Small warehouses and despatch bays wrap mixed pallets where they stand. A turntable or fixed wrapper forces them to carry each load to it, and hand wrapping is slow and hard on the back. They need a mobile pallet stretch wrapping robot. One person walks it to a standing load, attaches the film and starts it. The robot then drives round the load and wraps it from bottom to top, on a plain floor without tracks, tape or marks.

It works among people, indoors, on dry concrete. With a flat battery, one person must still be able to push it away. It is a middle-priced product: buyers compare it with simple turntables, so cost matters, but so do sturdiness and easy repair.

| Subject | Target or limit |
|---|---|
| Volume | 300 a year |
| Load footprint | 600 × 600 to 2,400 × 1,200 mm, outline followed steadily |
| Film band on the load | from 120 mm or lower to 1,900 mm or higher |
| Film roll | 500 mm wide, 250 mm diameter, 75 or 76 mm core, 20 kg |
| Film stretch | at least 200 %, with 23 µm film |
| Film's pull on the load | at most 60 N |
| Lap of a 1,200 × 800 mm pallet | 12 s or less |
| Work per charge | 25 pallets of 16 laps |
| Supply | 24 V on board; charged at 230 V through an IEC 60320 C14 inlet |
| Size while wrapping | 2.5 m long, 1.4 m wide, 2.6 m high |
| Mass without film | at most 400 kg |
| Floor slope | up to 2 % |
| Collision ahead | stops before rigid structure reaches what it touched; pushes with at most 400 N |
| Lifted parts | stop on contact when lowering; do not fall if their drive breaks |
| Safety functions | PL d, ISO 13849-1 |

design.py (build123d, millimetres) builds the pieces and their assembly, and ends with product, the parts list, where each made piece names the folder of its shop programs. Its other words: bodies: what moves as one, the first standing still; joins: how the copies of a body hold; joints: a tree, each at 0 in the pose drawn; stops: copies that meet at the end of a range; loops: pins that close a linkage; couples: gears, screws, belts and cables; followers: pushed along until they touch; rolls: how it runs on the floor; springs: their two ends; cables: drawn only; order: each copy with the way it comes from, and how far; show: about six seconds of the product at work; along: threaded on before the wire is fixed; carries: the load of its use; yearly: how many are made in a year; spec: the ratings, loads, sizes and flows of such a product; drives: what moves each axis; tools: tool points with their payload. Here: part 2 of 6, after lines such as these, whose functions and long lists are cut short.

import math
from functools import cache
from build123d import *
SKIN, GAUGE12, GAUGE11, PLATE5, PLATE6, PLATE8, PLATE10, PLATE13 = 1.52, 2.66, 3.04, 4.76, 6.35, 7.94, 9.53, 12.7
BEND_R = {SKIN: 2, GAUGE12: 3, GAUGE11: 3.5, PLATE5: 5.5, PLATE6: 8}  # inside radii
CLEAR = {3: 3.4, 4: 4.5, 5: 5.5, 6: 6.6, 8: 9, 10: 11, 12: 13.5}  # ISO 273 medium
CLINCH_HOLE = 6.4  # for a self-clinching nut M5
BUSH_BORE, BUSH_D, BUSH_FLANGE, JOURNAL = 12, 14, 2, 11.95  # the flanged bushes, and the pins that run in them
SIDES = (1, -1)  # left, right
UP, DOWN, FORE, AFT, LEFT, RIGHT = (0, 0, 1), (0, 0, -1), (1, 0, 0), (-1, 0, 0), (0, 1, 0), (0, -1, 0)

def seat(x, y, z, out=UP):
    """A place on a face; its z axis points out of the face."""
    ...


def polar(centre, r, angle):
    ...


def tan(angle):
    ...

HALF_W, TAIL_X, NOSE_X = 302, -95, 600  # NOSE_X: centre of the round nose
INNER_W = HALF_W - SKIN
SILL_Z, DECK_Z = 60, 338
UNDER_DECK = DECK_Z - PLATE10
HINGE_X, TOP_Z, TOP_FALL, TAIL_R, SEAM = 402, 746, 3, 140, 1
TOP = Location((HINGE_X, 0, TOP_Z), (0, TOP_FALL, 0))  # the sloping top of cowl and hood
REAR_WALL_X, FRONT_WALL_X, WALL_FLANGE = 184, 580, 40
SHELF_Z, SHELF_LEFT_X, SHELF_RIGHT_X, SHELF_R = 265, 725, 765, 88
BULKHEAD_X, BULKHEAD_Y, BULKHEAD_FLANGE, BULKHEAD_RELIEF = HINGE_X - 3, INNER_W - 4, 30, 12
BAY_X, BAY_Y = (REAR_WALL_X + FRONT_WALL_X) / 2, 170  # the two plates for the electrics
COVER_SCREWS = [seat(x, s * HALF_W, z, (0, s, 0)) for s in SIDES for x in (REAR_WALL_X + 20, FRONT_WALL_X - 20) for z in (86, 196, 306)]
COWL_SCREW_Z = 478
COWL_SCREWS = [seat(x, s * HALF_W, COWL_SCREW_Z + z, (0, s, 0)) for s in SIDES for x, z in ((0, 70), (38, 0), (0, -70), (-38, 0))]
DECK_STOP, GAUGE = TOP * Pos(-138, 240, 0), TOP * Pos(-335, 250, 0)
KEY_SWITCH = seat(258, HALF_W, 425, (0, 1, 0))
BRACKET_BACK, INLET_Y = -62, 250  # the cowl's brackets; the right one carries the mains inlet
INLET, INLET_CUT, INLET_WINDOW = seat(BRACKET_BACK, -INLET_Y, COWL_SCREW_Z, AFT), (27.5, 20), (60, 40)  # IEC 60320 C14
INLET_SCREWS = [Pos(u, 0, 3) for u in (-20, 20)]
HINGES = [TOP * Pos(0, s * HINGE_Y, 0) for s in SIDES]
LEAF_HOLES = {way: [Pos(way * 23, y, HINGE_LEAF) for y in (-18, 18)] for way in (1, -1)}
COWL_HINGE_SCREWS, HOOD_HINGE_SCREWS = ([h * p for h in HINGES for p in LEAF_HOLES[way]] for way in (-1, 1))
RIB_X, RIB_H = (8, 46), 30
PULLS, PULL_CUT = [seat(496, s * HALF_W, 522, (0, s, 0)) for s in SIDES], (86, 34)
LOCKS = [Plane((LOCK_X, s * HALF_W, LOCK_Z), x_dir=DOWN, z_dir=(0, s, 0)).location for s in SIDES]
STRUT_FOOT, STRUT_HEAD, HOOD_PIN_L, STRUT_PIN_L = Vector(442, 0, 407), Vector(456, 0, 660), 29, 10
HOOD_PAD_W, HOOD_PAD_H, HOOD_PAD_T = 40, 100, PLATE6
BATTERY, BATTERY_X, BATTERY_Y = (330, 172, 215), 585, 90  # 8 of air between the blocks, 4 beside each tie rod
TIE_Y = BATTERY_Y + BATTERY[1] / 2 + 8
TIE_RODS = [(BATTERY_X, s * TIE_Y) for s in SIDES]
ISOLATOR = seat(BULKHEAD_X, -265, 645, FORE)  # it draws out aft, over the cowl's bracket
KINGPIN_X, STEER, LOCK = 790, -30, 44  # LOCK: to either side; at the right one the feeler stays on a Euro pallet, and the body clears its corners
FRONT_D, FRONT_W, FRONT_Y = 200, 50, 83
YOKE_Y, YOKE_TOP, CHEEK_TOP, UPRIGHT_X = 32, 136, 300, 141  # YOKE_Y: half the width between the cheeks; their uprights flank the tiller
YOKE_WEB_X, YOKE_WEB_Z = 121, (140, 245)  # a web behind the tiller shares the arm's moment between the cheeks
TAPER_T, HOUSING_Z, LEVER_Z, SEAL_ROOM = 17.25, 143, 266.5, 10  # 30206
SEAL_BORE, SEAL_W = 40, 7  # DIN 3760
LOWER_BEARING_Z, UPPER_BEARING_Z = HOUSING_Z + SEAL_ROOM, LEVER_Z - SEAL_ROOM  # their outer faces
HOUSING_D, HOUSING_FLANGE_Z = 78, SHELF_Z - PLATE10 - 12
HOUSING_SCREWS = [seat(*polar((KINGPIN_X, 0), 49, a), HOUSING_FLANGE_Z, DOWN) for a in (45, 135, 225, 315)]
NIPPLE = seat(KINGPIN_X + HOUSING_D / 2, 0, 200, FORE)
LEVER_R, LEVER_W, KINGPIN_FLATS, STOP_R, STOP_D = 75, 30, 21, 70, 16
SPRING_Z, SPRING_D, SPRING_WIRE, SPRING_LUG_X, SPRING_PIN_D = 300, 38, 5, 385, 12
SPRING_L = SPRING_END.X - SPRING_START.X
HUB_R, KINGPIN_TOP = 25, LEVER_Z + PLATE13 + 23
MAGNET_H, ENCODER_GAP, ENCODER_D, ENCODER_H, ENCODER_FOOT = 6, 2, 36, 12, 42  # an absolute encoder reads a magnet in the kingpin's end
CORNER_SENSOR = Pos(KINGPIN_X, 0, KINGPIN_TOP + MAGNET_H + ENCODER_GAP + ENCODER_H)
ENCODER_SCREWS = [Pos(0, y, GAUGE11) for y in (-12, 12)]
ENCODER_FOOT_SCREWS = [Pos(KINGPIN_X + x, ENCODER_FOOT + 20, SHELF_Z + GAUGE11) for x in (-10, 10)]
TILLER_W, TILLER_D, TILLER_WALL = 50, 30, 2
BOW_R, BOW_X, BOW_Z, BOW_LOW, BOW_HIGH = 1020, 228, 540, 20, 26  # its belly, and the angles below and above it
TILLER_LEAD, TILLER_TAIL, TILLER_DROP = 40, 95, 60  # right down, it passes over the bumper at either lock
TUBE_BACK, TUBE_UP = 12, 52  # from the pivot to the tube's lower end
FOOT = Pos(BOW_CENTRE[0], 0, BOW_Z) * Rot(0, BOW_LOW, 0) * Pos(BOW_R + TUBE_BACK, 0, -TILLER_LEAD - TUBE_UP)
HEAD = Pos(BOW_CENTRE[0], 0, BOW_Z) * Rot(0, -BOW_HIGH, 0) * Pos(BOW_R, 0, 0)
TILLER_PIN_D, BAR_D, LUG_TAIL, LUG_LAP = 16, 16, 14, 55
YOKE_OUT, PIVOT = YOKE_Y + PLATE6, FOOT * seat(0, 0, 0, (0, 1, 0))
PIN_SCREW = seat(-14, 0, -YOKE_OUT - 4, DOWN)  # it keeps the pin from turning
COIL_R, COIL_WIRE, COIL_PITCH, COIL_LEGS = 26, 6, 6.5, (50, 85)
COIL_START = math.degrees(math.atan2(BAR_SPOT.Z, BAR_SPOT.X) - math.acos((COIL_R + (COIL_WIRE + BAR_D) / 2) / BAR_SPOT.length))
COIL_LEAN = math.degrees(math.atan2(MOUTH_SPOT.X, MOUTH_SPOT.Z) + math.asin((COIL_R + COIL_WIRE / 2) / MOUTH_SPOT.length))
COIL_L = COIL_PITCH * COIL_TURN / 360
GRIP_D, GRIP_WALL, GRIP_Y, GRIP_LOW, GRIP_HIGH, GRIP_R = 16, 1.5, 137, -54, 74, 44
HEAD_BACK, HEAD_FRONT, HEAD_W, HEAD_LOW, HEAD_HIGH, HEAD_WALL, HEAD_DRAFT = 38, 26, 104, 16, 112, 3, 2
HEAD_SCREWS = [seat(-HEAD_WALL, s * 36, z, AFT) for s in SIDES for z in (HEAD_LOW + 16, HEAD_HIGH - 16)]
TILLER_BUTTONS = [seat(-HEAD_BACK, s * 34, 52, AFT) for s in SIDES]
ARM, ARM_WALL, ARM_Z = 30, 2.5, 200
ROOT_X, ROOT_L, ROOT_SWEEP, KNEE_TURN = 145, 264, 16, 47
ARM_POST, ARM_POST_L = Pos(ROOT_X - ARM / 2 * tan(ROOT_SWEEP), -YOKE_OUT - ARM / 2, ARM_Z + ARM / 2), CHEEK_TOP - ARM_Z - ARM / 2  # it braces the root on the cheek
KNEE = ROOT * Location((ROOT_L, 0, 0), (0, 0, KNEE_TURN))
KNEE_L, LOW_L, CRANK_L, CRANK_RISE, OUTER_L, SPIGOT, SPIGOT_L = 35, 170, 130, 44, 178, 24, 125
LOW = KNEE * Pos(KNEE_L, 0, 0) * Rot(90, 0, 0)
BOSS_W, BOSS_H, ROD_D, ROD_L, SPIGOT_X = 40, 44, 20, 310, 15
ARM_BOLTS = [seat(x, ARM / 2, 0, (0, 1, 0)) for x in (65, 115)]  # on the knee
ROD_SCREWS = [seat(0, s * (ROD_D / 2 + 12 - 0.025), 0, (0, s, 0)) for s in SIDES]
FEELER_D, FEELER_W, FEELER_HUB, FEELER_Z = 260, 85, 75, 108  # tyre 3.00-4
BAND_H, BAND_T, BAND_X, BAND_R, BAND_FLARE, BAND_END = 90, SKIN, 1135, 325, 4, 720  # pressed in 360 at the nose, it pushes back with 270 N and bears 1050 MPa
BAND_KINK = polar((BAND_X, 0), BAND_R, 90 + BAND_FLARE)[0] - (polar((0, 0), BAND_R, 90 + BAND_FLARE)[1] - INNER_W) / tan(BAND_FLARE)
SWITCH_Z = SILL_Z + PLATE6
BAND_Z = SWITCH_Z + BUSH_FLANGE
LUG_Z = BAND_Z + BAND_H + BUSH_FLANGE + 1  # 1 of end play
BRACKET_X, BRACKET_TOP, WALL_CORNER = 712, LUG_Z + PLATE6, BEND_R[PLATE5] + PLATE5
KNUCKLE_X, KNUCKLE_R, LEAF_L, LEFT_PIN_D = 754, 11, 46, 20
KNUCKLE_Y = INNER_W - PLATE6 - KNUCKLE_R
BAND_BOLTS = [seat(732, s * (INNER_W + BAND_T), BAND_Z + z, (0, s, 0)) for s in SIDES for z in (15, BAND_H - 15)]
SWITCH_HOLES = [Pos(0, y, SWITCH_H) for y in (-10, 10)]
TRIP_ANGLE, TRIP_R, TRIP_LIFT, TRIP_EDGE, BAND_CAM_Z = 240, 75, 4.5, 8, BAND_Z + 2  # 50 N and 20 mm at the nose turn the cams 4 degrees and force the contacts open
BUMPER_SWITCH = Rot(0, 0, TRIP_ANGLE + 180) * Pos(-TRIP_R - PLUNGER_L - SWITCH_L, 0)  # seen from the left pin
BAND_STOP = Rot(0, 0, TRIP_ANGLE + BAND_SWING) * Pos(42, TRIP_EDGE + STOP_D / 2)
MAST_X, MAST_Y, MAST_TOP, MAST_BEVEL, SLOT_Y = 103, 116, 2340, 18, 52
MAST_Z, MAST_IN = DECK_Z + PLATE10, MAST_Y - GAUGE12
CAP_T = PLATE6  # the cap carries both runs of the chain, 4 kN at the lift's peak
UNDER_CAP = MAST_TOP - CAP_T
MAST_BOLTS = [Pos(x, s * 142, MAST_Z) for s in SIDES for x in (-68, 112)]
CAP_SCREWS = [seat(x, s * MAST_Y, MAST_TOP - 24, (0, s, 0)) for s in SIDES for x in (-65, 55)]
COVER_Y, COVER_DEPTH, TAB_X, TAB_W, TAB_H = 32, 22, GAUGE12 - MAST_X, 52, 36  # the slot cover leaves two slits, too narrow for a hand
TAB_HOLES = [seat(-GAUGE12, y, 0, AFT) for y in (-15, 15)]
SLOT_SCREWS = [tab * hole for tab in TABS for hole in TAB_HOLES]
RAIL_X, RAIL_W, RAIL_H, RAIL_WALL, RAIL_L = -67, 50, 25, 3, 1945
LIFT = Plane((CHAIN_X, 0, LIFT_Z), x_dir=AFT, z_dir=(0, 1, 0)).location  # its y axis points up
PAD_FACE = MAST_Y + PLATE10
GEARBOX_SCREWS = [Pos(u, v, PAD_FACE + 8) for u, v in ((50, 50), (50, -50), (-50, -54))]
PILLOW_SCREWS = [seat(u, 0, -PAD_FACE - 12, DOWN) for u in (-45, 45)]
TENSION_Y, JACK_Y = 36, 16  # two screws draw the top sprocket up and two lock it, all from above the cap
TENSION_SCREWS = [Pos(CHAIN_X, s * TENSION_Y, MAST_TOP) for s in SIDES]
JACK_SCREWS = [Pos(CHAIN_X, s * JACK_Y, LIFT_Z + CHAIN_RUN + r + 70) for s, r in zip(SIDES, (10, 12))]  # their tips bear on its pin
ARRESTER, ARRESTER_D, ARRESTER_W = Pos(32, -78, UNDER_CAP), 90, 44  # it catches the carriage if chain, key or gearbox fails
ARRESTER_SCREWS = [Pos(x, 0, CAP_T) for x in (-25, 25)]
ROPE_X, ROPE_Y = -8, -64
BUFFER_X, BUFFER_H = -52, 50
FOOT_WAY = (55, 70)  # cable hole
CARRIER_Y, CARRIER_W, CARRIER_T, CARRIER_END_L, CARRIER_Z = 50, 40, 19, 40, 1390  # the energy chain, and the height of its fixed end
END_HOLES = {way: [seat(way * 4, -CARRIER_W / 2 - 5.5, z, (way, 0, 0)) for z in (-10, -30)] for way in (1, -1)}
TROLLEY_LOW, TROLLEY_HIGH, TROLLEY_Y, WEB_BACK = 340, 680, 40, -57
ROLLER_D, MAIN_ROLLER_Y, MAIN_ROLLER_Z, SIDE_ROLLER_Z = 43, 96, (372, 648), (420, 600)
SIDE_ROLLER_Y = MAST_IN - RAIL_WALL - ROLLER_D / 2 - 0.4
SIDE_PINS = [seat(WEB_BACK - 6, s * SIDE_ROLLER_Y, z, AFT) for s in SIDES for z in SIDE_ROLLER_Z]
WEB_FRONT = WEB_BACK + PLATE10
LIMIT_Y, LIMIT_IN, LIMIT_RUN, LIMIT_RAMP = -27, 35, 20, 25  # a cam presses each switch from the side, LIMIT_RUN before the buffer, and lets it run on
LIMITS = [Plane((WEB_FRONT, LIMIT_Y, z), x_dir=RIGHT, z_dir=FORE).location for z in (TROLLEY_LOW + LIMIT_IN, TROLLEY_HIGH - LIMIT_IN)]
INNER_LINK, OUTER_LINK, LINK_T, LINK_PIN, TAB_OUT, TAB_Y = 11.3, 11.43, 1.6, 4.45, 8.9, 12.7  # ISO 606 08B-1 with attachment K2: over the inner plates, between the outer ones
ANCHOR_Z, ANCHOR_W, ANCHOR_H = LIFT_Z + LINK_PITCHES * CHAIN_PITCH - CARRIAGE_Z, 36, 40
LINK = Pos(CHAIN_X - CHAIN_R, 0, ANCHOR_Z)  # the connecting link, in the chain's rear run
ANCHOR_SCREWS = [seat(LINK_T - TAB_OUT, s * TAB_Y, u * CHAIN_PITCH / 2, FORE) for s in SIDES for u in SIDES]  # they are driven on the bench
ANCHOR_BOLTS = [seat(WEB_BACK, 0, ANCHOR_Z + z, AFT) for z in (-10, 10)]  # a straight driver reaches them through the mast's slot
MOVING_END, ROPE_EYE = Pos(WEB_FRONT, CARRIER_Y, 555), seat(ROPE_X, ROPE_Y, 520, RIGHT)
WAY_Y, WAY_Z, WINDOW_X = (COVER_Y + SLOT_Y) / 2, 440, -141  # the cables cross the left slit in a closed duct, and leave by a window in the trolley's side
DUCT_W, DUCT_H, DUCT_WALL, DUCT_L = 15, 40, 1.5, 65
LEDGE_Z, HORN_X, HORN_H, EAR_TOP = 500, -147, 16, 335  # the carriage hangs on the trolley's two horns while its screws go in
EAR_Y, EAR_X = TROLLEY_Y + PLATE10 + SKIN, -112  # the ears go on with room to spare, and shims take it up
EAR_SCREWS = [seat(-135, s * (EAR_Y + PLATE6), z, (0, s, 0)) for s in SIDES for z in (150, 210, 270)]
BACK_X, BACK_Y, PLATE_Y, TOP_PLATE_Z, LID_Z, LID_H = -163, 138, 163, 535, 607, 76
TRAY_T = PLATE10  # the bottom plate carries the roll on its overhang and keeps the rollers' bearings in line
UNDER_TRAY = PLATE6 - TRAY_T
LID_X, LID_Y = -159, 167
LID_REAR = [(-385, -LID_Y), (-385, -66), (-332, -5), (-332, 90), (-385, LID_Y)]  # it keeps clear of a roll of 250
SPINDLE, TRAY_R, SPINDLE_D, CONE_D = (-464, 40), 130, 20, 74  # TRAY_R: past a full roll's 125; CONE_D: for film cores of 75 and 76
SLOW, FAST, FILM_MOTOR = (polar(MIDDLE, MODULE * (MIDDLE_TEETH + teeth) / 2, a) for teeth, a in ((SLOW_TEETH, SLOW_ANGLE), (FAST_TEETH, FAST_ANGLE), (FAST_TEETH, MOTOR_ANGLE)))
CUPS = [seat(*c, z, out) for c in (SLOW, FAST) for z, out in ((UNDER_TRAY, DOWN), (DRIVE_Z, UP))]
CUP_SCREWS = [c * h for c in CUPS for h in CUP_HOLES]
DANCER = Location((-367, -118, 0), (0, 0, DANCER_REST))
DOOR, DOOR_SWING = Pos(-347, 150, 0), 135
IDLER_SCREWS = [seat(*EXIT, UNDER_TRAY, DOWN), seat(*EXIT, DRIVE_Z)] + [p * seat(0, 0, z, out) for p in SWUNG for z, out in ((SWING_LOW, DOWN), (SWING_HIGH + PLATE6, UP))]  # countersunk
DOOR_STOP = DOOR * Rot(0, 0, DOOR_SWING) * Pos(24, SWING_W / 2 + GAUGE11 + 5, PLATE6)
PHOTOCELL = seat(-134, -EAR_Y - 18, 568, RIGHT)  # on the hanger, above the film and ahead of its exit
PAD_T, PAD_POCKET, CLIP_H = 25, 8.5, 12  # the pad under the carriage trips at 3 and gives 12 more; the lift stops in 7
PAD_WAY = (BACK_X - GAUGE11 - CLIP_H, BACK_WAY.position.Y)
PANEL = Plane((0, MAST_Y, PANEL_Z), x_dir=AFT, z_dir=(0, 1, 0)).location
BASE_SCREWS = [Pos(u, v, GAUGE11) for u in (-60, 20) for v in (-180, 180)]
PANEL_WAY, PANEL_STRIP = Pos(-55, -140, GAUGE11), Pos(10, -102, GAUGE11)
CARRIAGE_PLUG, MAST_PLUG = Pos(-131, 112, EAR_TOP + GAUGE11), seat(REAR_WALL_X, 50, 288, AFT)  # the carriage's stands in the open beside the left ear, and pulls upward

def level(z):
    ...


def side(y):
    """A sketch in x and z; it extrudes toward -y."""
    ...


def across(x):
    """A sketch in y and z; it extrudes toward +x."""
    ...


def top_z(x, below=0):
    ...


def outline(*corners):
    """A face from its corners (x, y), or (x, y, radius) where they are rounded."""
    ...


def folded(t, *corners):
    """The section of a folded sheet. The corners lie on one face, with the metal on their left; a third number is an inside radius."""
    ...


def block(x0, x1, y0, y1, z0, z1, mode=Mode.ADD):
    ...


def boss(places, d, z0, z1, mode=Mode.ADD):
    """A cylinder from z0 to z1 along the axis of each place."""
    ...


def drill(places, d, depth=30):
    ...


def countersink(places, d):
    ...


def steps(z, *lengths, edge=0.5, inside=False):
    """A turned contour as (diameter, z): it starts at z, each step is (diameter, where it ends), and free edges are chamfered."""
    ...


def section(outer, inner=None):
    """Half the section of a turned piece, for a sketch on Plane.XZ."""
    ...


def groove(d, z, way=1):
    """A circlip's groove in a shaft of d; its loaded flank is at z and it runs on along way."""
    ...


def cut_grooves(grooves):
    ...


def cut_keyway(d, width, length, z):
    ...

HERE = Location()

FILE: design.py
def make_bulkhead():
    """It carries the hood's hinges, and its side flanges brace it on the deck."""
    top, back, half = top_z(BULKHEAD_X, SKIN), BULKHEAD_X - BULKHEAD_FLANGE, BULKHEAD_Y - BULKHEAD_RELIEF
    with BuildPart() as wall:
        with BuildSketch(level(DECK_Z)):
            add(folded(GAUGE11, (back, -BULKHEAD_Y), (BULKHEAD_X, -BULKHEAD_Y), (BULKHEAD_X, BULKHEAD_Y), (back, BULKHEAD_Y)))
        extrude(amount=top - BULKHEAD_RELIEF - DECK_Z)
        with BuildSketch(side(half)):
            add(folded(GAUGE11, (BULKHEAD_X, top - BULKHEAD_RELIEF), (BULKHEAD_X, top), (BULKHEAD_X - 40, top_z(BULKHEAD_X - 40, SKIN))))
        extrude(amount=2 * half)
        with BuildSketch(across(BULKHEAD_X)):
            with Locations((0, 540)):
                RectangleRounded(486, 280, 40)
        extrude(amount=-GAUGE11, mode=Mode.SUBTRACT)
        drill(COWL_HINGE_SCREWS, CLINCH_HOLE, 15)
        drill([ISOLATOR], 22.3)
    return wall.part


def make_cowl_bracket():
    """The right one is the left one upside down."""
    with BuildPart() as bracket:
        with BuildSketch():
            add(folded(PLATE5, (56, INNER_W), (BRACKET_BACK, INNER_W), (BRACKET_BACK, 200)))
        extrude(amount=COWL_SCREW_Z - DECK_Z, both=True)
        drill([Pos(0, 0, -COWL_SCREW_Z) * p for p in COWL_SCREWS[:4]], 5, 12)
        inlet = seat(BRACKET_BACK, INLET_Y, 0, AFT)
        with BuildSketch(Plane(inlet)):
            RectangleRounded(*INLET_CUT, 2)
        extrude(amount=-PLATE5, mode=Mode.SUBTRACT)
        drill([inlet * p for p in INLET_SCREWS], 3)
    return bracket.part


def make_battery_tray():
    half = BATTERY[0] / 2 + BEND_R[GAUGE11] + 0.5 + GAUGE11
    with BuildPart() as tray:
        with BuildSketch(side(BATTERY_Y + BATTERY[1] / 2)):
            add(folded(GAUGE11, (-half, 35), (-half, 0), (half, 0), (half, 35)))
        extrude(amount=2 * BATTERY_Y + BATTERY[1])
        with BuildSketch():
            RectangleRounded(150, 260, 30)
        extrude(amount=GAUGE11, mode=Mode.SUBTRACT)
    return tray.part


def make_battery_clamp():
    with BuildPart() as clamp:
        with BuildSketch(side(TIE_Y + 16)):
            add(folded(GAUGE11, (-26, 22), (-26, 0), (26, 0), (26, 22)))
        extrude(amount=2 * (TIE_Y + 16))
        drill([Pos(0, y, GAUGE11) for _, y in TIE_RODS], CLEAR[8])
    return clamp.part


def make_lock_keeper():
    with BuildPart() as keeper:
        with BuildSketch(side(PLATE10 / 2)):
            add(outline((0, 0), (32, 0), (12, 32, 2), (0, 32, 2)))
        extrude(amount=PLATE10)
    return keeper.part


def make_strut_lug():
    with BuildPart() as lug:
        with BuildSketch(side(PLATE6)):
            add(outline((-30, DECK_Z - STRUT_FOOT.Z), (30, DECK_Z - STRUT_FOOT.Z), (18, 20, 12), (-18, 20, 12)))
        extrude(amount=PLATE6)
    return lug.part


HOOD_PIN, STRUT_PIN = (steps(0, (16, length), (7.95, length + 14)) for length in (HOOD_PIN_L, STRUT_PIN_L))
HOOD_PIN_GROOVES, STRUT_PIN_GROOVES = ([groove(8, length + 10.2)] for length in (HOOD_PIN_L, STRUT_PIN_L))


def turned(outer, inner=None, grooves=()):
    """A plain turned piece along z."""
    with BuildPart() as piece:
        with BuildSketch(Plane.XZ):
            add(section(outer, inner))
        revolve(axis=Axis.Z)
        cut_grooves(grooves)
    return piece.part


def make_hood_pin():
    return turned(HOOD_PIN, grooves=HOOD_PIN_GROOVES)


def make_hood_pad():
    """Its rear edge is welded to the rib, which takes the moment of the gas spring's pin off the hood's wall."""
    with BuildPart() as pad:
        with BuildSketch():
            RectangleRounded(HOOD_PAD_W, HOOD_PAD_H, 4)
        extrude(amount=HOOD_PAD_T)
    return pad.part


def make_strut_pin():
    return turned(STRUT_PIN, grooves=STRUT_PIN_GROOVES)


# ---- Covers ----
def make_side_cover():
    with BuildPart() as cover:
        with BuildSketch(side(SKIN / 2)):
            with Locations((BAY_X, (SILL_Z + UNDER_DECK - 1) / 2)):
                RectangleRounded(FRONT_WALL_X - REAR_WALL_X - 2, UNDER_DECK - 1 - SILL_Z, 2)
        extrude(amount=SKIN)
        drill([Pos(0, SKIN / 2 - HALF_W, 0) * p for p in COVER_SCREWS[:6]], CLEAR[5])
    return cover.part


def make_cowl_top():
    with BuildPart() as top:
        with BuildSketch(side(INNER_W)):
            add(folded(SKIN, (HINGE_X - SEAM, top_z(HINGE_X - SEAM)), (TAIL_X, top_z(TAIL_X), TAIL_R - SKIN), (TAIL_X, DECK_Z)))
        extrude(amount=2 * INNER_W)
        with BuildSketch(Plane(TOP).offset(1)):  # the mast stands in this notch
            with Locations((MAST_X + 3 - HINGE_X - 300, 0)):
                RectangleRounded(600, 2 * MAST_Y + 3, 4)
        extrude(amount=-500, mode=Mode.SUBTRACT)
        with BuildSketch(*[Plane(h) for h in HINGES]):  # the cowl lifts off past the hood's hinges
            RectangleRounded(74, 63, 2)
        extrude(amount=-SKIN, mode=Mode.SUBTRACT)
        drill([DECK_STOP], 22.3)
        with BuildSketch(Plane(INLET)):  # the mains cord is plugged in from outside
            RectangleRounded(*INLET_WINDOW, 6)
        extrude(amount=BRACKET_BACK - TAIL_X, mode=Mode.SUBTRACT)
        with Locations(GAUGE):
            Box(45, 22.5, 10, mode=Mode.SUBTRACT)
    return top.part


def make_hinge_shim():
    with BuildPart() as shim:
        with BuildSketch():
            with Locations((-21, 0)):
                RectangleRounded(28, 60, 2)
        extrude(amount=-SKIN)
        drill(LEAF_HOLES[-1], CLEAR[5])
    return shim.part


def cowl_side(s):
    with BuildPart() as plate:
        with BuildSketch(side(s * (HALF_W - SKIN / 2) + SKIN / 2)):
            add(outline((TAIL_X, DECK_Z), (HINGE_X - SEAM, DECK_Z), (HINGE_X - SEAM, top_z(HINGE_X - SEAM)), (TAIL_X, top_z(TAIL_X), TAIL_R)))
        extrude(amount=SKIN)
        drill(COWL_SCREWS, CLEAR[5])
        drill([KEY_SWITCH], 22.3)
    return plate.part


def make_cowl_left():
    return cowl_side(1)


def make_cowl_right():
    return cowl_side(-1)


def make_hood_wall():
    rear, nose = HINGE_X + SEAM, NOSE_X + HALF_W
    with BuildPart() as wall:
        with BuildSketch(level(DECK_Z)):
            add(folded(SKIN, (rear, -HALF_W), (nose, -HALF_W, INNER_W), (nose, HALF_W, INNER_W), (rear, HALF_W)))
        extrude(amount=TOP_Z - DECK_Z + 10)
        split(bisect_by=Plane(TOP).offset(-SKIN), keep=Keep.BOTTOM)
        with Locations(*PULLS):
            Box(*PULL_CUT, 10, mode=Mode.SUBTRACT)
        for lock in LOCKS:
            with BuildSketch(Plane(lock)):  # round, with two flats
                Circle(9.6)
                Rectangle(20, 16.2, mode=Mode.INTERSECT)
            extrude(amount=-5, mode=Mode.SUBTRACT)
    return wall.part


def make_hood_lid():
    nose = (NOSE_X + HALF_W - HINGE_X) / math.cos(math.radians(TOP_FALL))
    with BuildPart() as lid:
        with BuildSketch(level(-SKIN)):
            add(outline((SEAM, -HALF_W), (nose, -HALF_W, HALF_W), (nose, HALF_W, HALF_W), (SEAM, HALF_W)))
        extrude(amount=SKIN)
        drill([TOP.inverse() * p for p in HOOD_HINGE_SCREWS], CLEAR[5])
    return lid.part


def make_hood_rib():
    """It stiffens the lid's free edge and takes the hinges' screws."""
    with BuildPart() as rib:
        with BuildSketch(side(INNER_W)):
            add(folded(GAUGE11, (RIB_X[1], -SKIN - RIB_H), (RIB_X[1], -SKIN), (RIB_X[0], -SKIN)))
        extrude(amount=2 * INNER_W)
        drill([TOP.inverse() * p for p in HOOD_HINGE_SCREWS], CLINCH_HOLE)
    return rib.part


# ---- Bumper; the hinge's pieces are drawn about the left pin, and turned over for the right one ----
def make_bumper_band():
    with BuildPart() as band:
        with BuildSketch():
            nose = BAND_X + BAND_R
            wide = INNER_W + (nose - BAND_KINK) * tan(BAND_FLARE)
            add(folded(BAND_T, (BAND_END, INNER_W), (BAND_KINK, INNER_W, 200), (nose, wide, BAND_R), (nose, -wide, BAND_R), (BAND_KINK, -INNER_W, 200), (BAND_END, -INNER_W)))
        extrude(amount=BAND_H)
        drill([Pos(0, 0, -BAND_Z) * p for p in BAND_BOLTS], CLEAR[8])
    return band.part


def make_switch_plate():
    """It carries the pin's foot, the switch and the stop at the end of the band's swing."""
    end, (x, y, _) = BRACKET_X - KNUCKLE_X + 1, BAND_STOP.position
    with BuildPart() as plate:
        with BuildSketch():
            add(outline((end - 55, KNUCKLE_R), *[(*tuple((BUMPER_SWITCH * Pos(-9, s * 17)).position)[:2], 4) for s in SIDES], (x + 14, y - 12, 14), (x + 14, y + 12, 12), (12, 17, 15), (end + 12, 17, 10), (end, KNUCKLE_R)))
            with Locations((-48, -42)):
                Circle(30, mode=Mode.SUBTRACT)  # dirt falls through
        extrude(amount=PLATE6 / 2, both=True)
        drill([Pos(0, 0, PLATE6)], PIN_STUD + 0.4)
        drill([BAND_STOP * Pos(0, 0, PLATE6)], 10)
        drill([BUMPER_SWITCH * p for p in SWITCH_HOLES], CLEAR[4])
    return plate.part


def make_band_lug():
    """It holds the top of the right pin; the shelf holds that of the left one."""
    end = BRACKET_X - KNUCKLE_X + 1
    with BuildPart() as lug:
        with BuildSketch():
            add(outline((end - 45, KNUCKLE_R), (end - 45, -15, 4), (16, -15, 14), (16, 17, 14), (end + 12, 17, 10), (end, KNUCKLE_R)))
        extrude(amount=PLATE6 / 2, both=True)
        drill([Pos(0, 0, PLATE6)], BUSH_BORE)
    return lug.part


def make_band_leaf():
    with BuildPart() as leaf:
        with BuildSketch(side(KNUCKLE_R + PLATE6)):
            with Locations((BAND_END + LEAF_L / 2 - KNUCKLE_X, 0)):
                RectangleRounded(LEAF_L, BAND_H, 3)
        extrude(amount=PLATE6)
        drill([Pos(-KNUCKLE_X, -KNUCKLE_Y, -BAND_Z - BAND_H / 2) * p for p in BAND_BOLTS[:2]], CLEAR[8])
    return leaf.part


KNUCKLE, KNUCKLE_BORE = steps(0, (2 * KNUCKLE_R, BAND_H)), steps(0, (BUSH_D, BAND_H), inside=True)
PIN_STUD, PIN_END = 8, SILL_Z - 6  # a nut draws each pin's shoulder down on its switch plate
LEFT_PIN = steps(PIN_END, (PIN_STUD, SWITCH_Z), (JOURNAL, LUG_Z), (LEFT_PIN_D, SHELF_Z + 2))
RIGHT_PIN = steps(PIN_END, (PIN_STUD, SWITCH_Z), (JOURNAL, BRACKET_TOP + 2))
PIN_RELIEF = [(6, PIN_STUD, SILL_Z + 0.5, 3)]


def make_band_knuckle():
    return turned(KNUCKLE, KNUCKLE_BORE)


def make_left_pin():
    return turned(LEFT_PIN, grooves=PIN_RELIEF)


def make_right_pin():
    return turned(RIGHT_PIN, grooves=PIN_RELIEF)


def make_band_cam():
    """Its heel lies on the bracket, its ramp lifts the switch's roller, and its rim keeps that up for the rest of the swing."""
    rim = TRIP_R + TRIP_LIFT
    edge = [tuple((Rot(0, 0, TRIP_ANGLE) * Pos(r, TRIP_EDGE)).position)[:2] for r in (TRIP_R - 14, 0)]
    with BuildPart() as cam:
        with BuildSketch():
            add(outline((0, 0), (-12, 0), (-12, -12, 4), (-42, -12, 5), (-62, KNUCKLE_R, 5), (-rim - 10, KNUCKLE_R), (-rim - 10, -rim), polar((0, 0), rim, TRIP_ANGLE - 6.2), polar((0, 0), TRIP_R - 3, TRIP_ANGLE + 2.2), *edge))
            Circle(rim, mode=Mode.INTERSECT)
            Circle(KNUCKLE_R, mode=Mode.SUBTRACT)
            with Locations(polar((0, 0), 54, TRIP_ANGLE - 20)):
                Circle(12, mode=Mode.SUBTRACT)
        extrude(amount=PLATE13 / 2, both=True)
    return cam.part


# ---- Steering ----
HOUSING = steps(HOUSING_Z, (HOUSING_D, HOUSING_FLANGE_Z), (116, SHELF_Z - PLATE10), (HOUSING_D, SHELF_Z), edge=1)
HOUSING_BORE = steps(HOUSING_Z, (61.96, LOWER_BEARING_Z + TAPER_T), (54, UPPER_BEARING_Z - TAPER_T), (61.96, SHELF_Z), inside=True)  # P7 for 30206


def make_kingpin_housing():
    with BuildPart() as housing:
        with BuildSketch(Plane.XZ):
            add(section(HOUSING, HOUSING_BORE))
        revolve(axis=Axis.Z)
        drill([Pos(-KINGPIN_X, 0, 0) * p for p in HOUSING_SCREWS], CLEAR[8], 14)
        drill([Pos(-KINGPIN_X, 0, 0) * NIPPLE], 6, 14)
    return housing.part


SEAT_Z, FLATS_Z, THREAD_Z = LOWER_BEARING_Z + TAPER_T, LEVER_Z - 1, LEVER_Z + PLATE13 - 1
END_HOLE = 18  # depth of a tapped hole in a shaft's end
KINGPIN = [*steps(FRONT_D / 2 + 12.5, (SEAL_BORE, LOWER_BEARING_Z), (30.01, SEAT_Z))[:-2], (30.01, SEAT_Z), (29.98, SEAT_Z + 2),  # k6 for the lower cone
           *steps(SEAT_Z, (29.98, FLATS_Z), (27.5, THREAD_Z), (20, KINGPIN_TOP))[2:]]  # g6 for the upper one, which the nuts adjust; M20 x 1.5
KINGPIN_RELIEF = [(17.7, 20, THREAD_Z, 3)]


def make_kingpin():
    with BuildPart() as pin:
        with BuildSketch(Plane.XZ):
            add(section(KINGPIN))
        revolve(axis=Axis.Z)
        cut_grooves(KINGPIN_RELIEF)
        for s in SIDES:
            block(s * KINGPIN_FLATS / 2, s * 20, -15, 15, FLATS_Z, THREAD_Z + 1, Mode.SUBTRACT)
        drill([Pos(0, 0, KINGPIN_TOP)], 8, END_HOLE)
    return pin.part


SLEEVE, SLEEVE_BORE = steps(0, (SEAL_BORE, SEAL_ROOM)), steps(0, (30.05, SEAL_ROOM), inside=True)


def make_seal_sleeve():
    """It passes the nuts' preload to the upper cone, and the upper seal runs on it."""
    return turned(SLEEVE, SLEEVE_BORE)


def make_steering_lever():
    with BuildPart() as lever:
        with BuildSketch():
            Circle(HUB_R)
            with Locations((0, -LEVER_R / 2)):
                SlotCenterToCenter(LEVER_R, LEVER_W, rotation=90)
            with BuildSketch(mode=Mode.SUBTRACT):
                Circle(13.9)
                Rectangle(KINGPIN_FLATS + 0.2, 30, mode=Mode.INTERSECT)
        extrude(amount=PLATE13)
        drill([Pos(0, -LEVER_R, PLATE13)], SPRING_PIN_D + 0.2)
    return lever.part


SPRING_POST = steps(3, (SPRING_PIN_D, 55), (18, 58))  # plug welded from below; its head keeps the hook on


def make_spring_pin():
    return turned(SPRING_POST)


def make_sensor_bracket():
    """It holds the steering's encoder over the kingpin."""
    top = CORNER_SENSOR.position.Z
    with BuildPart() as bracket:
        with BuildSketch(across(KINGPIN_X - ENCODER_D / 2)):
            add(folded(GAUGE11, (-ENCODER_D / 2 - 2, top), (ENCODER_FOOT, top), (ENCODER_FOOT, SHELF_Z), (ENCODER_FOOT + 28, SHELF_Z)))
        extrude(amount=ENCODER_D)
        drill([CORNER_SENSOR * p for p in ENCODER_SCREWS] + ENCODER_FOOT_SCREWS, CLEAR[4])
    return bracket.part


def make_yoke_cheek():
    x, z = FOOT.position.X, FOOT.position.Z
    with BuildPart() as cheek:
        with BuildSketch(side(PLATE6 / 2)):
            add(outline((-38, YOKE_TOP + 4, 5), (-38, 76, 20), (70, 42, 40), (UPRIGHT_X + 30, 42, 28), (UPRIGHT_X + 36, CHEEK_TOP, 8),
                        (UPRIGHT_X - 22, CHEEK_TOP, 8), (UPRIGHT_X - 22, ARM_Z + 26, 20), (62, YOKE_TOP + 4, 15)))
            with Locations((0, FRONT_D / 2)):
                Circle(12.6, mode=Mode.SUBTRACT)
            with Locations((x, z)):
                Circle(TILLER_PIN_D / 2 + 0.15, mode=Mode.SUBTRACT)
        extrude(amount=PLATE6)
        drill([PIVOT * PIN_SCREW], 5, YOKE_OUT + 10)
    return cheek.part


def make_yoke_bridge():
    with BuildPart() as bridge:
        with BuildSketch(level(YOKE_TOP - PLATE10)):
            with Locations((12, 0)):
                Rectangle(96, 2 * YOKE_Y)
            Circle(SEAL_BORE / 2 + 0.15, mode=Mode.SUBTRACT)
        extrude(amount=PLATE10)
    return bridge.part


def make_yoke_web():
    with BuildPart() as web:
        block(YOKE_WEB_X, YOKE_WEB_X + PLATE10, -YOKE_Y, YOKE_Y, *YOKE_WEB_Z)
    return web.part


def make_stop_bar():
    with BuildPart() as bar:
        Cylinder(BAR_D / 2, 2 * YOKE_Y)
    return bar.part


FRONT_END = FRONT_Y + FRONT_W
FRONT_AXLE = steps(-FRONT_END - 5, (19.98, -FRONT_Y), (25, FRONT_Y), (19.98, FRONT_END + 5))
FRONT_AXLE_GROOVES = [groove(20, s * FRONT_END, s) for s in SIDES]


def make_front_axle():
    return turned(FRONT_AXLE, grooves=FRONT_AXLE_GROOVES)


def coil_spring(d, wire, length, pin, ends, root):
    """The room of an extension spring, with a pin through the hook at these ends: 0 the first, 1 the second. root: the pin's diameter where the hook lies."""
    with BuildPart() as spring:
        with BuildSketch():
            Circle(d / 2)
            Circle(d / 2 - wire, mode=Mode.SUBTRACT)
        extrude(amount=length)
        boss([seat(0, 0, abs(end * length - (wire + root) / 2), (0, 1, 0)) for end in ends], pin + 0.1, -d, d, Mode.SUBTRACT)
    return spring.part


def make_steering_spring():
    return coil_spring(SPRING_D, SPRING_WIRE, SPRING_L, SPRING_PIN_D, [1], SPRING_PIN_D)


# ---- Tiller ----
def make_tiller_tube():
    start, bow = FOOT * Pos(-TUBE_BACK, 0, TUBE_UP), FOOT * Pos(-TUBE_BACK, 0, TUBE_UP + TILLER_LEAD)
    with BuildPart() as tube:
        with BuildLine() as path:
            Line(start.position, bow.position)
            ThreePointArc(bow.position, (BOW_X, 0, BOW_Z), HEAD.position)
            Line(HEAD.position, (HEAD * Pos(0, 0, TILLER_TAIL)).position)
        with BuildSketch(Plane(start)):
            RectangleRounded(TILLER_D, TILLER_W, 3)
            RectangleRounded(TILLER_D - 2 * TILLER_WALL, TILLER_W - 2 * TILLER_WALL, 3 - TILLER_WALL, mode=Mode.SUBTRACT)
        sweep(path=path.wire())
    return tube.part


def make_tiller_lug():
    back, front, top = -TUBE_BACK - TILLER_D / 2 + 4, -TUBE_BACK + TILLER_D / 2 - 4, TUBE_UP + LUG_LAP
    with BuildPart() as lug:
        with BuildSketch(side(PLATE6 / 2)):
            add(outline((back, top, 3), (back, -8, 15), (-LUG_TAIL, -22, 5), (-LUG_TAIL, -50, 4), (8, -50, 6), (26, 2, 25), (front + 8, TUBE_UP + 5, 10), (front, top, 3)))
            Circle(TILLER_PIN_D / 2 + 0.15, mode=Mode.SUBTRACT)
        extrude(amount=PLATE6)
    return lug.part


TILLER_PIN = steps(-YOKE_OUT - 4, (40, -YOKE_OUT), (TILLER_PIN_D, YOKE_OUT + 1))
MANDREL, MANDREL_BORE = steps(-24.5, (42, 24.5)), steps(-24.5, (TILLER_PIN_D + 0.5, 24.5), inside=True)


def make_tiller_pin():
    with BuildPart() as pin:
        with BuildSketch(Plane.XZ):
            add(section(TILLER_PIN))
        revolve(axis=Axis.Z)
        drill([PIN_SCREW], CLEAR[5], 4)
    return pin.part


def make_spring_mandrel():
    return turned(MANDREL, MANDREL_BORE)


COIL_IN = Vector(polar((0, 0), COIL_R, COIL_START)[0], -COIL_L / 2, polar((0, 0), COIL_R, COIL_START)[1])
COIL_HEADING = Vector(COIL_IN.Z, 0, -COIL_IN.X) / COIL_R
COIL_OUT = Rot(0, COIL_LEAN, 0) * Pos(-COIL_R, COIL_L / 2, COIL_LEGS[1])
COIL_TIPS = [COIL_IN - COIL_HEADING * COIL_LEGS[0], COIL_OUT.position]


def make_tiller_spring():
    """One leg lies under the lower stop bar, the other inside the tiller's tube."""
    with BuildPart() as spring:
        with BuildSketch(Plane.XZ):
            Circle(COIL_R + COIL_WIRE / 2 + 0.02)
            Circle(COIL_R - COIL_WIRE / 2 - 0.02, mode=Mode.SUBTRACT)
        extrude(amount=(COIL_L + COIL_WIRE) / 2 + 0.02, both=True)
        boss([Plane(COIL_TIPS[0], z_dir=COIL_HEADING).location], COIL_WIRE, 0, COIL_LEGS[0])
        boss([COIL_OUT], COIL_WIRE, -COIL_LEGS[1], 0)
    return spring.part


def make_grip():
    with BuildPart() as grip:
        with BuildLine() as path:
            FilletPolyline((0, TILLER_W / 2, GRIP_LOW), (0, GRIP_Y, GRIP_LOW), (0, GRIP_Y, GRIP_HIGH), (0, TILLER_W / 2, GRIP_HIGH), radius=GRIP_R)
        with BuildSketch(side(TILLER_W / 2)):
            with Locations((0, GRIP_LOW)):
                Circle(GRIP_D / 2)
                Circle(GRIP_D / 2 - GRIP_WALL, mode=Mode.SUBTRACT)
        sweep(path=path.wire())
    return grip.part


def head_form(depth, inset=0):
    """The drafted block of one half of the switch housing, from the seam to x = depth."""
    with BuildPart() as form:
        with BuildSketch(Plane((0, 0, (HEAD_LOW + HEAD_HIGH) / 2), x_dir=(0, 1, 0), z_dir=(depth, 0, 0))):
            RectangleRounded(HEAD_W - 2 * inset, HEAD_HIGH - HEAD_LOW - 2 * inset, 12 - inset)
        extrude(amount=abs(depth) - inset, taper=HEAD_DRAFT)
        fillet(max(form.faces(), key=lambda face: abs(face.center().X)).edges(), 8 - inset)
    return form.part


def head_posts(d, x0, x1, draft=0.6):
    """A cone on the axis of each screw: d across at x0, and wider toward x1."""
    with BuildPart() as posts:
        with Locations(*[seat(x0, p.position.Y, p.position.Z, FORE if x1 > x0 else AFT) for p in HEAD_SCREWS]):
            Cone(d / 2, d / 2 + abs(x1 - x0) * math.tan(math.radians(draft)), abs(x1 - x0), align=(Align.CENTER, Align.CENTER, Align.MIN))
    return posts.part


def head_wells():
    return head_posts(8.6, -HEAD_WALL, -HEAD_BACK)


def head_shell(depth):
    """The two halves close round the tube and the grips."""
    with BuildPart() as shell:
        add(head_form(depth))
        add(head_form(depth, HEAD_WALL), mode=Mode.SUBTRACT)
        with BuildSketch(level(HEAD_LOW - 1)):
            add(outline(*[(x * TILLER_D / 2, y * (TILLER_W / 2 + (0.2 if x else 0.7))) for x, y in ((-1, -1), (0, -1), (1, -1), (1, 1), (0, 1), (-1, 1))]))
        extrude(amount=2 * HEAD_WALL, mode=Mode.SUBTRACT)
        boss([seat(0, 0, GRIP_HIGH, (0, 1, 0))], GRIP_D + 0.4, -HEAD_W, HEAD_W, Mode.SUBTRACT)
    return shell.part


def make_head_front():
    with BuildPart() as front:
        add(head_shell(HEAD_FRONT))
        add(head_posts(7.4, 0, HEAD_FRONT - HEAD_WALL))
        add(head_posts(3.1, HEAD_FRONT - 0.7 * HEAD_WALL, 0), mode=Mode.SUBTRACT)  # pilot holes for the tapping screws
    return front.part


def make_head_back():
    with BuildPart() as back:
        add(head_shell(-HEAD_BACK))
        add(head_posts(13, 0, HEAD_WALL - HEAD_BACK))
        add(head_wells(), mode=Mode.SUBTRACT)
        boss(HEAD_SCREWS, 4.6, -HEAD_WALL, 0, Mode.SUBTRACT)
        drill(TILLER_BUTTONS, 12.3, 2 * HEAD_WALL)
    return back.part


# ---- Feeler arm: square tube along x, mitred at both ends ----
ARM_CUTS = {"root": (ROOT_L, -ROOT_SWEEP, -KNEE_TURN / 2), "knee": (KNEE_L, KNEE_TURN / 2, 0), "low": (LOW_L, 0, -CRANK_RISE / 2),
            "crank": (CRANK_L, CRANK_RISE / 2, CRANK_RISE / 2), "outer": (OUTER_L, -CRANK_RISE / 2, 0)}


def square_tube(width, height, wall, length):
    with BuildPart() as tube:
        with BuildSketch():
            RectangleRounded(width, height, 3)
            RectangleRounded(width - 2 * wall, height - 2 * wall, 3 - wall, mode=Mode.SUBTRACT)
        extrude(amount=length)
    return tube.part


def arm_tube(name):
    length, start, end = ARM_CUTS[name]
    with BuildPart() as tube:
        with BuildSketch(across(-ARM)):
            RectangleRounded(ARM, ARM, 3)
            RectangleRounded(ARM - 2 * ARM_WALL, ARM - 2 * ARM_WALL, 3 - ARM_WALL, mode=Mode.SUBTRACT)
        extrude(amount=length + 2 * ARM)
        split(bisect_by=Plane((0, 0, 0), z_dir=(1, -tan(start), 0)), keep=Keep.TOP)
        split(bisect_by=Plane((length, 0, 0), z_dir=(1, -tan(end), 0)), keep=Keep.BOTTOM)
        if name == "low":
            drill([LOW.inverse() * KNEE * p for p in ARM_BOLTS], CLEAR[8], 5)
    return tube.part


def make_arm_root():
    return arm_tube("root")

def make_arm_post():
    return square_tube(ARM, ARM, ARM_WALL, ARM_POST_L)


def make_arm_knee():
    return arm_tube("knee")


def make_arm_low():
    return arm_tube("low")


def make_arm_crank():
    return arm_tube("crank")


def make_arm_outer():
    return arm_tube("outer")


SPIGOT_Y = (ARM - SPIGOT) / 2 - ARM_WALL  # it lies against the bolted wall


def make_arm_spigot():
    with BuildPart() as spigot:
        with BuildSketch(across(SPIGOT_X)):
            with Locations((SPIGOT_Y, 0)):
                RectangleRounded(SPIGOT, SPIGOT, 1.5)
        extrude(amount=SPIGOT_L)
        drill(ARM_BOLTS, 8, ARM)
    return spigot.part


def make_rod_boss():
    with BuildPart() as holder:
        Box(BOSS_W, BOSS_W, BOSS_H)
        Hole(ROD_D / 2)
        drill(ROD_SCREWS, 8, 14)
    return holder.part


FEELER_ROD = steps(-FEELER_HUB / 2 - 5, (ROD_D - 0.05, ROD_L - FEELER_HUB / 2 - 5), edge=1)
FEELER_ROD_GROOVES = [groove(ROD_D, s * FEELER_HUB / 2, s) for s in SIDES]


def make_feeler_rod():
    return turned(FEELER_ROD, grooves=FEELER_ROD_GROOVES)


# ---- Mast ----
def make_mast():
    x, y, b = MAST_X, MAST_Y, MAST_BEVEL
    with BuildPart() as mast:
        with BuildSketch(level(MAST_Z)):
            add(folded(GAUGE12, (-x, -SLOT_Y), (-x, -y), (x - b, -y), (x, b - y), (x, y - b), (x - b, y), (-x, y), (-x, SLOT_Y)))
        extrude(amount=MAST_TOP - MAST_Z)
        drill(CAP_SCREWS, CLEAR[5], 6)
        drill([PANEL * p for p in BASE_SCREWS], CLINCH_HOLE, 8)
        drill([LIFT * p for p in PILLOW_SCREWS], CLEAR[10], 26)
        drill([PANEL * PANEL_WAY], 20, 8)
        boss([LIFT], 28, -y, y, Mode.SUBTRACT)
    return mast.part


def make_mast_foot():
    with BuildPart() as foot:
        with BuildSketch(level(DECK_Z)):
            half = [(-MAST_X, MAST_Y), (TAIL_X + 4, MAST_Y), (TAIL_X + 4, 164, 8), (134, 164, 8)]
            add(outline(*[(c[0], -c[1], *c[2:]) for c in half], *half[::-1]))
            with Locations(FOOT_WAY):
                Circle(25, mode=Mode.SUBTRACT)
        extrude(amount=PLATE10)
        drill(MAST_BOLTS, CLEAR[10])
        drill([Pos(BUFFER_X, 0, MAST_Z)], 8)
    return foot.part


def make_slot_cover():
    with BuildPart() as cover:
        with BuildSketch(level(MAST_Z + 1)):
            add(folded(GAUGE12, (COVER_DEPTH - MAST_X, COVER_Y), (-MAST_X, COVER_Y), (-MAST_X, -COVER_Y), (COVER_DEPTH - MAST_X, -COVER_Y)))
        extrude(amount=UNDER_CAP - MAST_Z - 2)
        drill(SLOT_SCREWS, CLEAR[5], 5)
    return cover.part


def make_cover_tab():
    with BuildPart() as tab:
        with BuildSketch(across(0)):
            Rectangle(TAB_W, TAB_H)
        extrude(amount=PLATE5)
        drill(TAB_HOLES, 5)
    return tab.part


def make_guide_rail():
    """Channel with its back on the mast's wall."""
    with BuildPart() as rail:
        with BuildSketch():
            Rectangle(RAIL_W, RAIL_H, align=(Align.CENTER, Align.MIN))
            with Locations((0, RAIL_WALL)):
                Rectangle(RAIL_W - 2 * RAIL_WALL, RAIL_H, align=(Align.CENTER, Align.MIN), mode=Mode.SUBTRACT)
        extrude(amount=RAIL_L)
    return rail.part


def lift_pad(z, screws, d):
    with BuildPart() as pad:
        with BuildSketch(level(z)):
            with Locations((2, 0)):
                RectangleRounded(128, 136, 8)
            Circle(14, mode=Mode.SUBTRACT)
        extrude(amount=PLATE10)
        drill(screws, d)
    return pad.part


def make_gearbox_pad():
    return lift_pad(MAST_Y, GEARBOX_SCREWS, 8)


def make_bearing_pad():
    return lift_pad(-PAD_FACE, PILLOW_SCREWS, 10)


def make_mast_cap():
    x, y, b, rear = MAST_X - GAUGE12 - 0.5, MAST_IN, MAST_BEVEL + 2, TAB_X + PLATE5
    with BuildPart() as cap:
        with BuildSketch(across(rear)):
            add(folded(CAP_T, (y, MAST_TOP - 40), (y, MAST_TOP), (-y, MAST_TOP), (-y, MAST_TOP - 40)))
        extrude(amount=x - b - rear)
        with BuildSketch(level(UNDER_CAP)):
            add(outline((x - b, 18 - y), (x, 18 - y, 3), (x, y - 18, 3), (x - b, y - 18)))
        extrude(amount=CAP_T)
        drill(CAP_SCREWS, 5, 12)
        drill(TENSION_SCREWS + [ARRESTER * p for p in ARRESTER_SCREWS], CLEAR[8])
        drill(JACK_SCREWS, 8)
        drill([Pos(BUFFER_X, 0, MAST_TOP)], 8)
    return cap.part


# ---- Lift ----
LIFT_SHAFT = steps(-PAD_FACE - 38, (19.99, PAD_FACE + 86), edge=1)
LIFT_KEYS = [(6, 25, 10), (6, 50, PAD_FACE + 48)]  # width, length, middle


def make_lift_shaft():
    with BuildPart() as shaft:
        with BuildSketch(Plane.XZ):
            add(section(LIFT_SHAFT))
        revolve(axis=Axis.Z)
        for key in LIFT_KEYS:
            cut_keyway(20, *key)
    return shaft.part


IDLER_PIN = steps(-TENSION_Y - 14, (24, -6), (20, TENSION_Y + 14))
IDLER_PIN_GROOVES = [groove(20, 6)]


def make_idler_pin():
    """Two screws through the cap draw it up and tension the chain."""
    with BuildPart() as pin:
        with BuildSketch(Plane.XZ):
            add(section(IDLER_PIN))
        revolve(axis=Axis.Z)
        cut_grooves(IDLER_PIN_GROOVES)
        drill([seat(0, 13, s * TENSION_Y, (0, 1, 0)) for s in SIDES], 8)
    return pin.part


def make_trolley_side():
    (low, high), heel = MAIN_ROLLER_Z, BACK_X + 0.5
    with BuildPart() as plate:
        with BuildSketch(side(PLATE10 / 2)):
            add(outline((WEB_BACK, high + 22), (-96, high + 22, 8), (-96, 560, 10), (-108, 540, 10), (-108, LEDGE_Z, 2),
                        (HORN_X, LEDGE_Z), (HORN_X, LEDGE_Z + HORN_H / 2), (HORN_X - 5, LEDGE_Z + HORN_H, 2), (heel, LEDGE_Z + HORN_H, 4), (heel, 128, 8),
                        (-110, 128, 8), (-110, low - 22, 8), (WEB_BACK, low - 22)))
            with Locations(*[(RAIL_X, z) for z in MAIN_ROLLER_Z]):  # the axles lie in these notches, against the web
                Circle(10, mode=Mode.SUBTRACT)
                Rectangle(20, 20, align=(Align.MIN, Align.CENTER), mode=Mode.SUBTRACT)
            with Locations((WINDOW_X, WAY_Z)):
                RectangleRounded(34, DUCT_H + 20, 9, align=(Align.MIN, Align.CENTER), mode=Mode.SUBTRACT)
                Rectangle(WEB_BACK - WINDOW_X, DUCT_H + 0.2, align=(Align.MIN, Align.CENTER), mode=Mode.SUBTRACT)
        extrude(amount=PLATE10)
        drill([seat(p.position.X, PLATE10 / 2, p.position.Z, (0, 1, 0)) for p in EAR_SCREWS[:3]], 8)
    return plate.part


def make_trolley_web():
    ear, body = SIDE_ROLLER_Y + 15, 70
    half = [(body, TROLLEY_LOW, 4)]
    for z in SIDE_ROLLER_Z:
        half += [(body, z - 18, 5), (ear, z - 18, 10), (ear, z + 18, 10), (body, z + 18, 5)]
    half.append((body, TROLLEY_HIGH, 4))
    with BuildPart() as web:
        with BuildSketch(across(WEB_BACK)):
            add(outline(*half, *[(-y, z, r) for y, z, r in half[::-1]]))
            with Locations((WAY_Y, WAY_Z)):
                RectangleRounded(DUCT_W + 0.3, DUCT_H + 0.3, 2, mode=Mode.SUBTRACT)
        extrude(amount=PLATE10)
        drill(SIDE_PINS, 12)
        drill([p * h for p in LIMITS for h in SWITCH_HOLES], 4, 40)
        drill([MOVING_END * h for h in END_HOLES[1]], 4)
        drill(ANCHOR_BOLTS, CLEAR[8])
    return web.part


def make_cable_duct():
    return square_tube(DUCT_W, DUCT_H, DUCT_WALL, -DUCT_L)


ANCHOR_ROOT = WEB_FRONT - LINK.position.X


def make_chain_anchor():
    """The connecting link is screwed to its front, and the trolley to its back."""
    with BuildPart() as anchor:
        block(ANCHOR_ROOT, -TAB_OUT, -ANCHOR_W / 2, ANCHOR_W / 2, -ANCHOR_H / 2, ANCHOR_H / 2)
        drill(ANCHOR_SCREWS, 4, 40)
        drill([LINK.inverse() * p for p in ANCHOR_BOLTS], 8, 40)
    return anchor.part


EYE_T = 6


def make_rope_lug():
    """The fall arrester's rope is bolted to it."""
    reach = WEB_FRONT - ROPE_X
    with BuildPart() as lug:
        with BuildSketch(level(-EYE_T / 2)):
            add(outline((reach, -28), (15, -14, 12), (15, 14, 12), (reach, 28)))
        extrude(amount=-PLATE10)
        drill([HERE], 10)
    return lug.part


def make_limit_cam():
    """It stands on the mast's foot, or hangs from its cap."""
    flat = BUFFER_H + LIMIT_IN + LIMIT_RUN
    with BuildPart() as cam:
        with BuildSketch(across(-PLATE10 / 2)):
            add(outline((0, 0), (0, flat, 20), (-7, flat + LIMIT_RAMP, 2), (-13, flat + LIMIT_RAMP, 2), (-13, 4), (-9, 0)))  # its heel clears the cap's bend
        extrude(amount=PLATE10)
    return cam.part


def make_cable_lug():
    """It takes the fixed end of the energy chain."""
    with BuildPart() as lug:
        with BuildSketch(across(0)):
            with Locations((-8, -CARRIER_END_L / 2)):
                RectangleRounded(CARRIER_W + 16, CARRIER_END_L + 10, 4)
        extrude(amount=PLATE8)
        drill(END_HOLES[-1], 4)
    return lug.part


TROLLEY_AXLE = steps(-MAIN_ROLLER_Y - 12, (12, -MAIN_ROLLER_Y), (16.5, 8 - MAIN_ROLLER_Y), (20, MAIN_ROLLER_Y - 8), (16.5, MAIN_ROLLER_Y), (12, MAIN_ROLLER_Y + 12))  # h6 for 6001
TROLLEY_AXLE_GROOVES = [groove(12, s * (MAIN_ROLLER_Y + 8), s) for s in SIDES]
ROLLER_PIN = steps(-6 - PLATE10, (11.95, -6), (16, 0), (12, 12))
ROLLER_PIN_GROOVES = [groove(12, 8)]


def make_trolley_axle():
    return turned(TROLLEY_AXLE, grooves=TROLLEY_AXLE_GROOVES)


def make_roller_pin():
    return turned(ROLLER_PIN, grooves=ROLLER_PIN_GROOVES)


def make_guide_roller():
    """The tyre with the bearing's outer ring."""
    return turned(steps(-4, (ROLLER_D, 10), edge=1), [(24, -4), (24, 0), (17.22, 0), (17.22, 8), (24, 8), (24, 10)])


# ---- Film carriage ----
def tray():
    """The pad takes its shape, so it lies under the ears, plug bracket, latch, photocell, lid and a full roll."""
    (x, y), plug = SPINDLE, CARRIAGE_PLUG.position
    front, rear, right, tongue = LID_X + 2, LID_REAR[0][0] - 2, -LID_Y - 2, PHOTOCELL.position.Y - 6
    return outline((front, right, 3), (front, tongue, 3), (EAR_X, tongue, 3), (EAR_X, EAR_Y, 20), (plug.X + 22, plug.Y - 30, 20), (plug.X + 22, plug.Y + 25, 3), (front, plug.Y + 25, 3),
                   (front, y + TRAY_R, 3), (x - TRAY_R, y + TRAY_R, TRAY_R - 10), (x - TRAY_R, y - TRAY_R, TRAY_R - 10), (rear, y - TRAY_R, 25), (rear, right, 3))


def make_safety_pad():
    """Its face is unbroken; the cups and screw heads lie in pockets in its back."""
    with BuildPart() as pad:
        with BuildSketch(level(UNDER_TRAY)):
            add(tray())
            offset(amount=-2)
        extrude(amount=-PAD_T)
        for d, places in ((68, (SLOW, FAST)), (24, (SPINDLE,)), (15, (DANCER.position, DOOR.position))):
            drill([Pos(0, 0, UNDER_TRAY) * Pos(*p) for p in places], d, PAD_POCKET)
    return pad.part


def make_bottom_plate():
    with BuildPart() as plate:
        with BuildSketch(level(UNDER_TRAY)):
            add(tray())
        extrude(amount=TRAY_T)
        drill(CUPS[::2], 40.2)
        drill(CUP_SCREWS, 5)
        drill([p * Pos(0, 0, PLATE6) for p in (DANCER, DOOR)], BUSH_D)  # H7 for the bushes
        countersink(IDLER_SCREWS[:1], 6)
        drill([DOOR_STOP], 6)
        drill([Pos(*PAD_WAY, PLATE6)], CLEAR[8])
        drill([Pos(*SPINDLE, PLATE6)], CLEAR[10])
    return plate.part
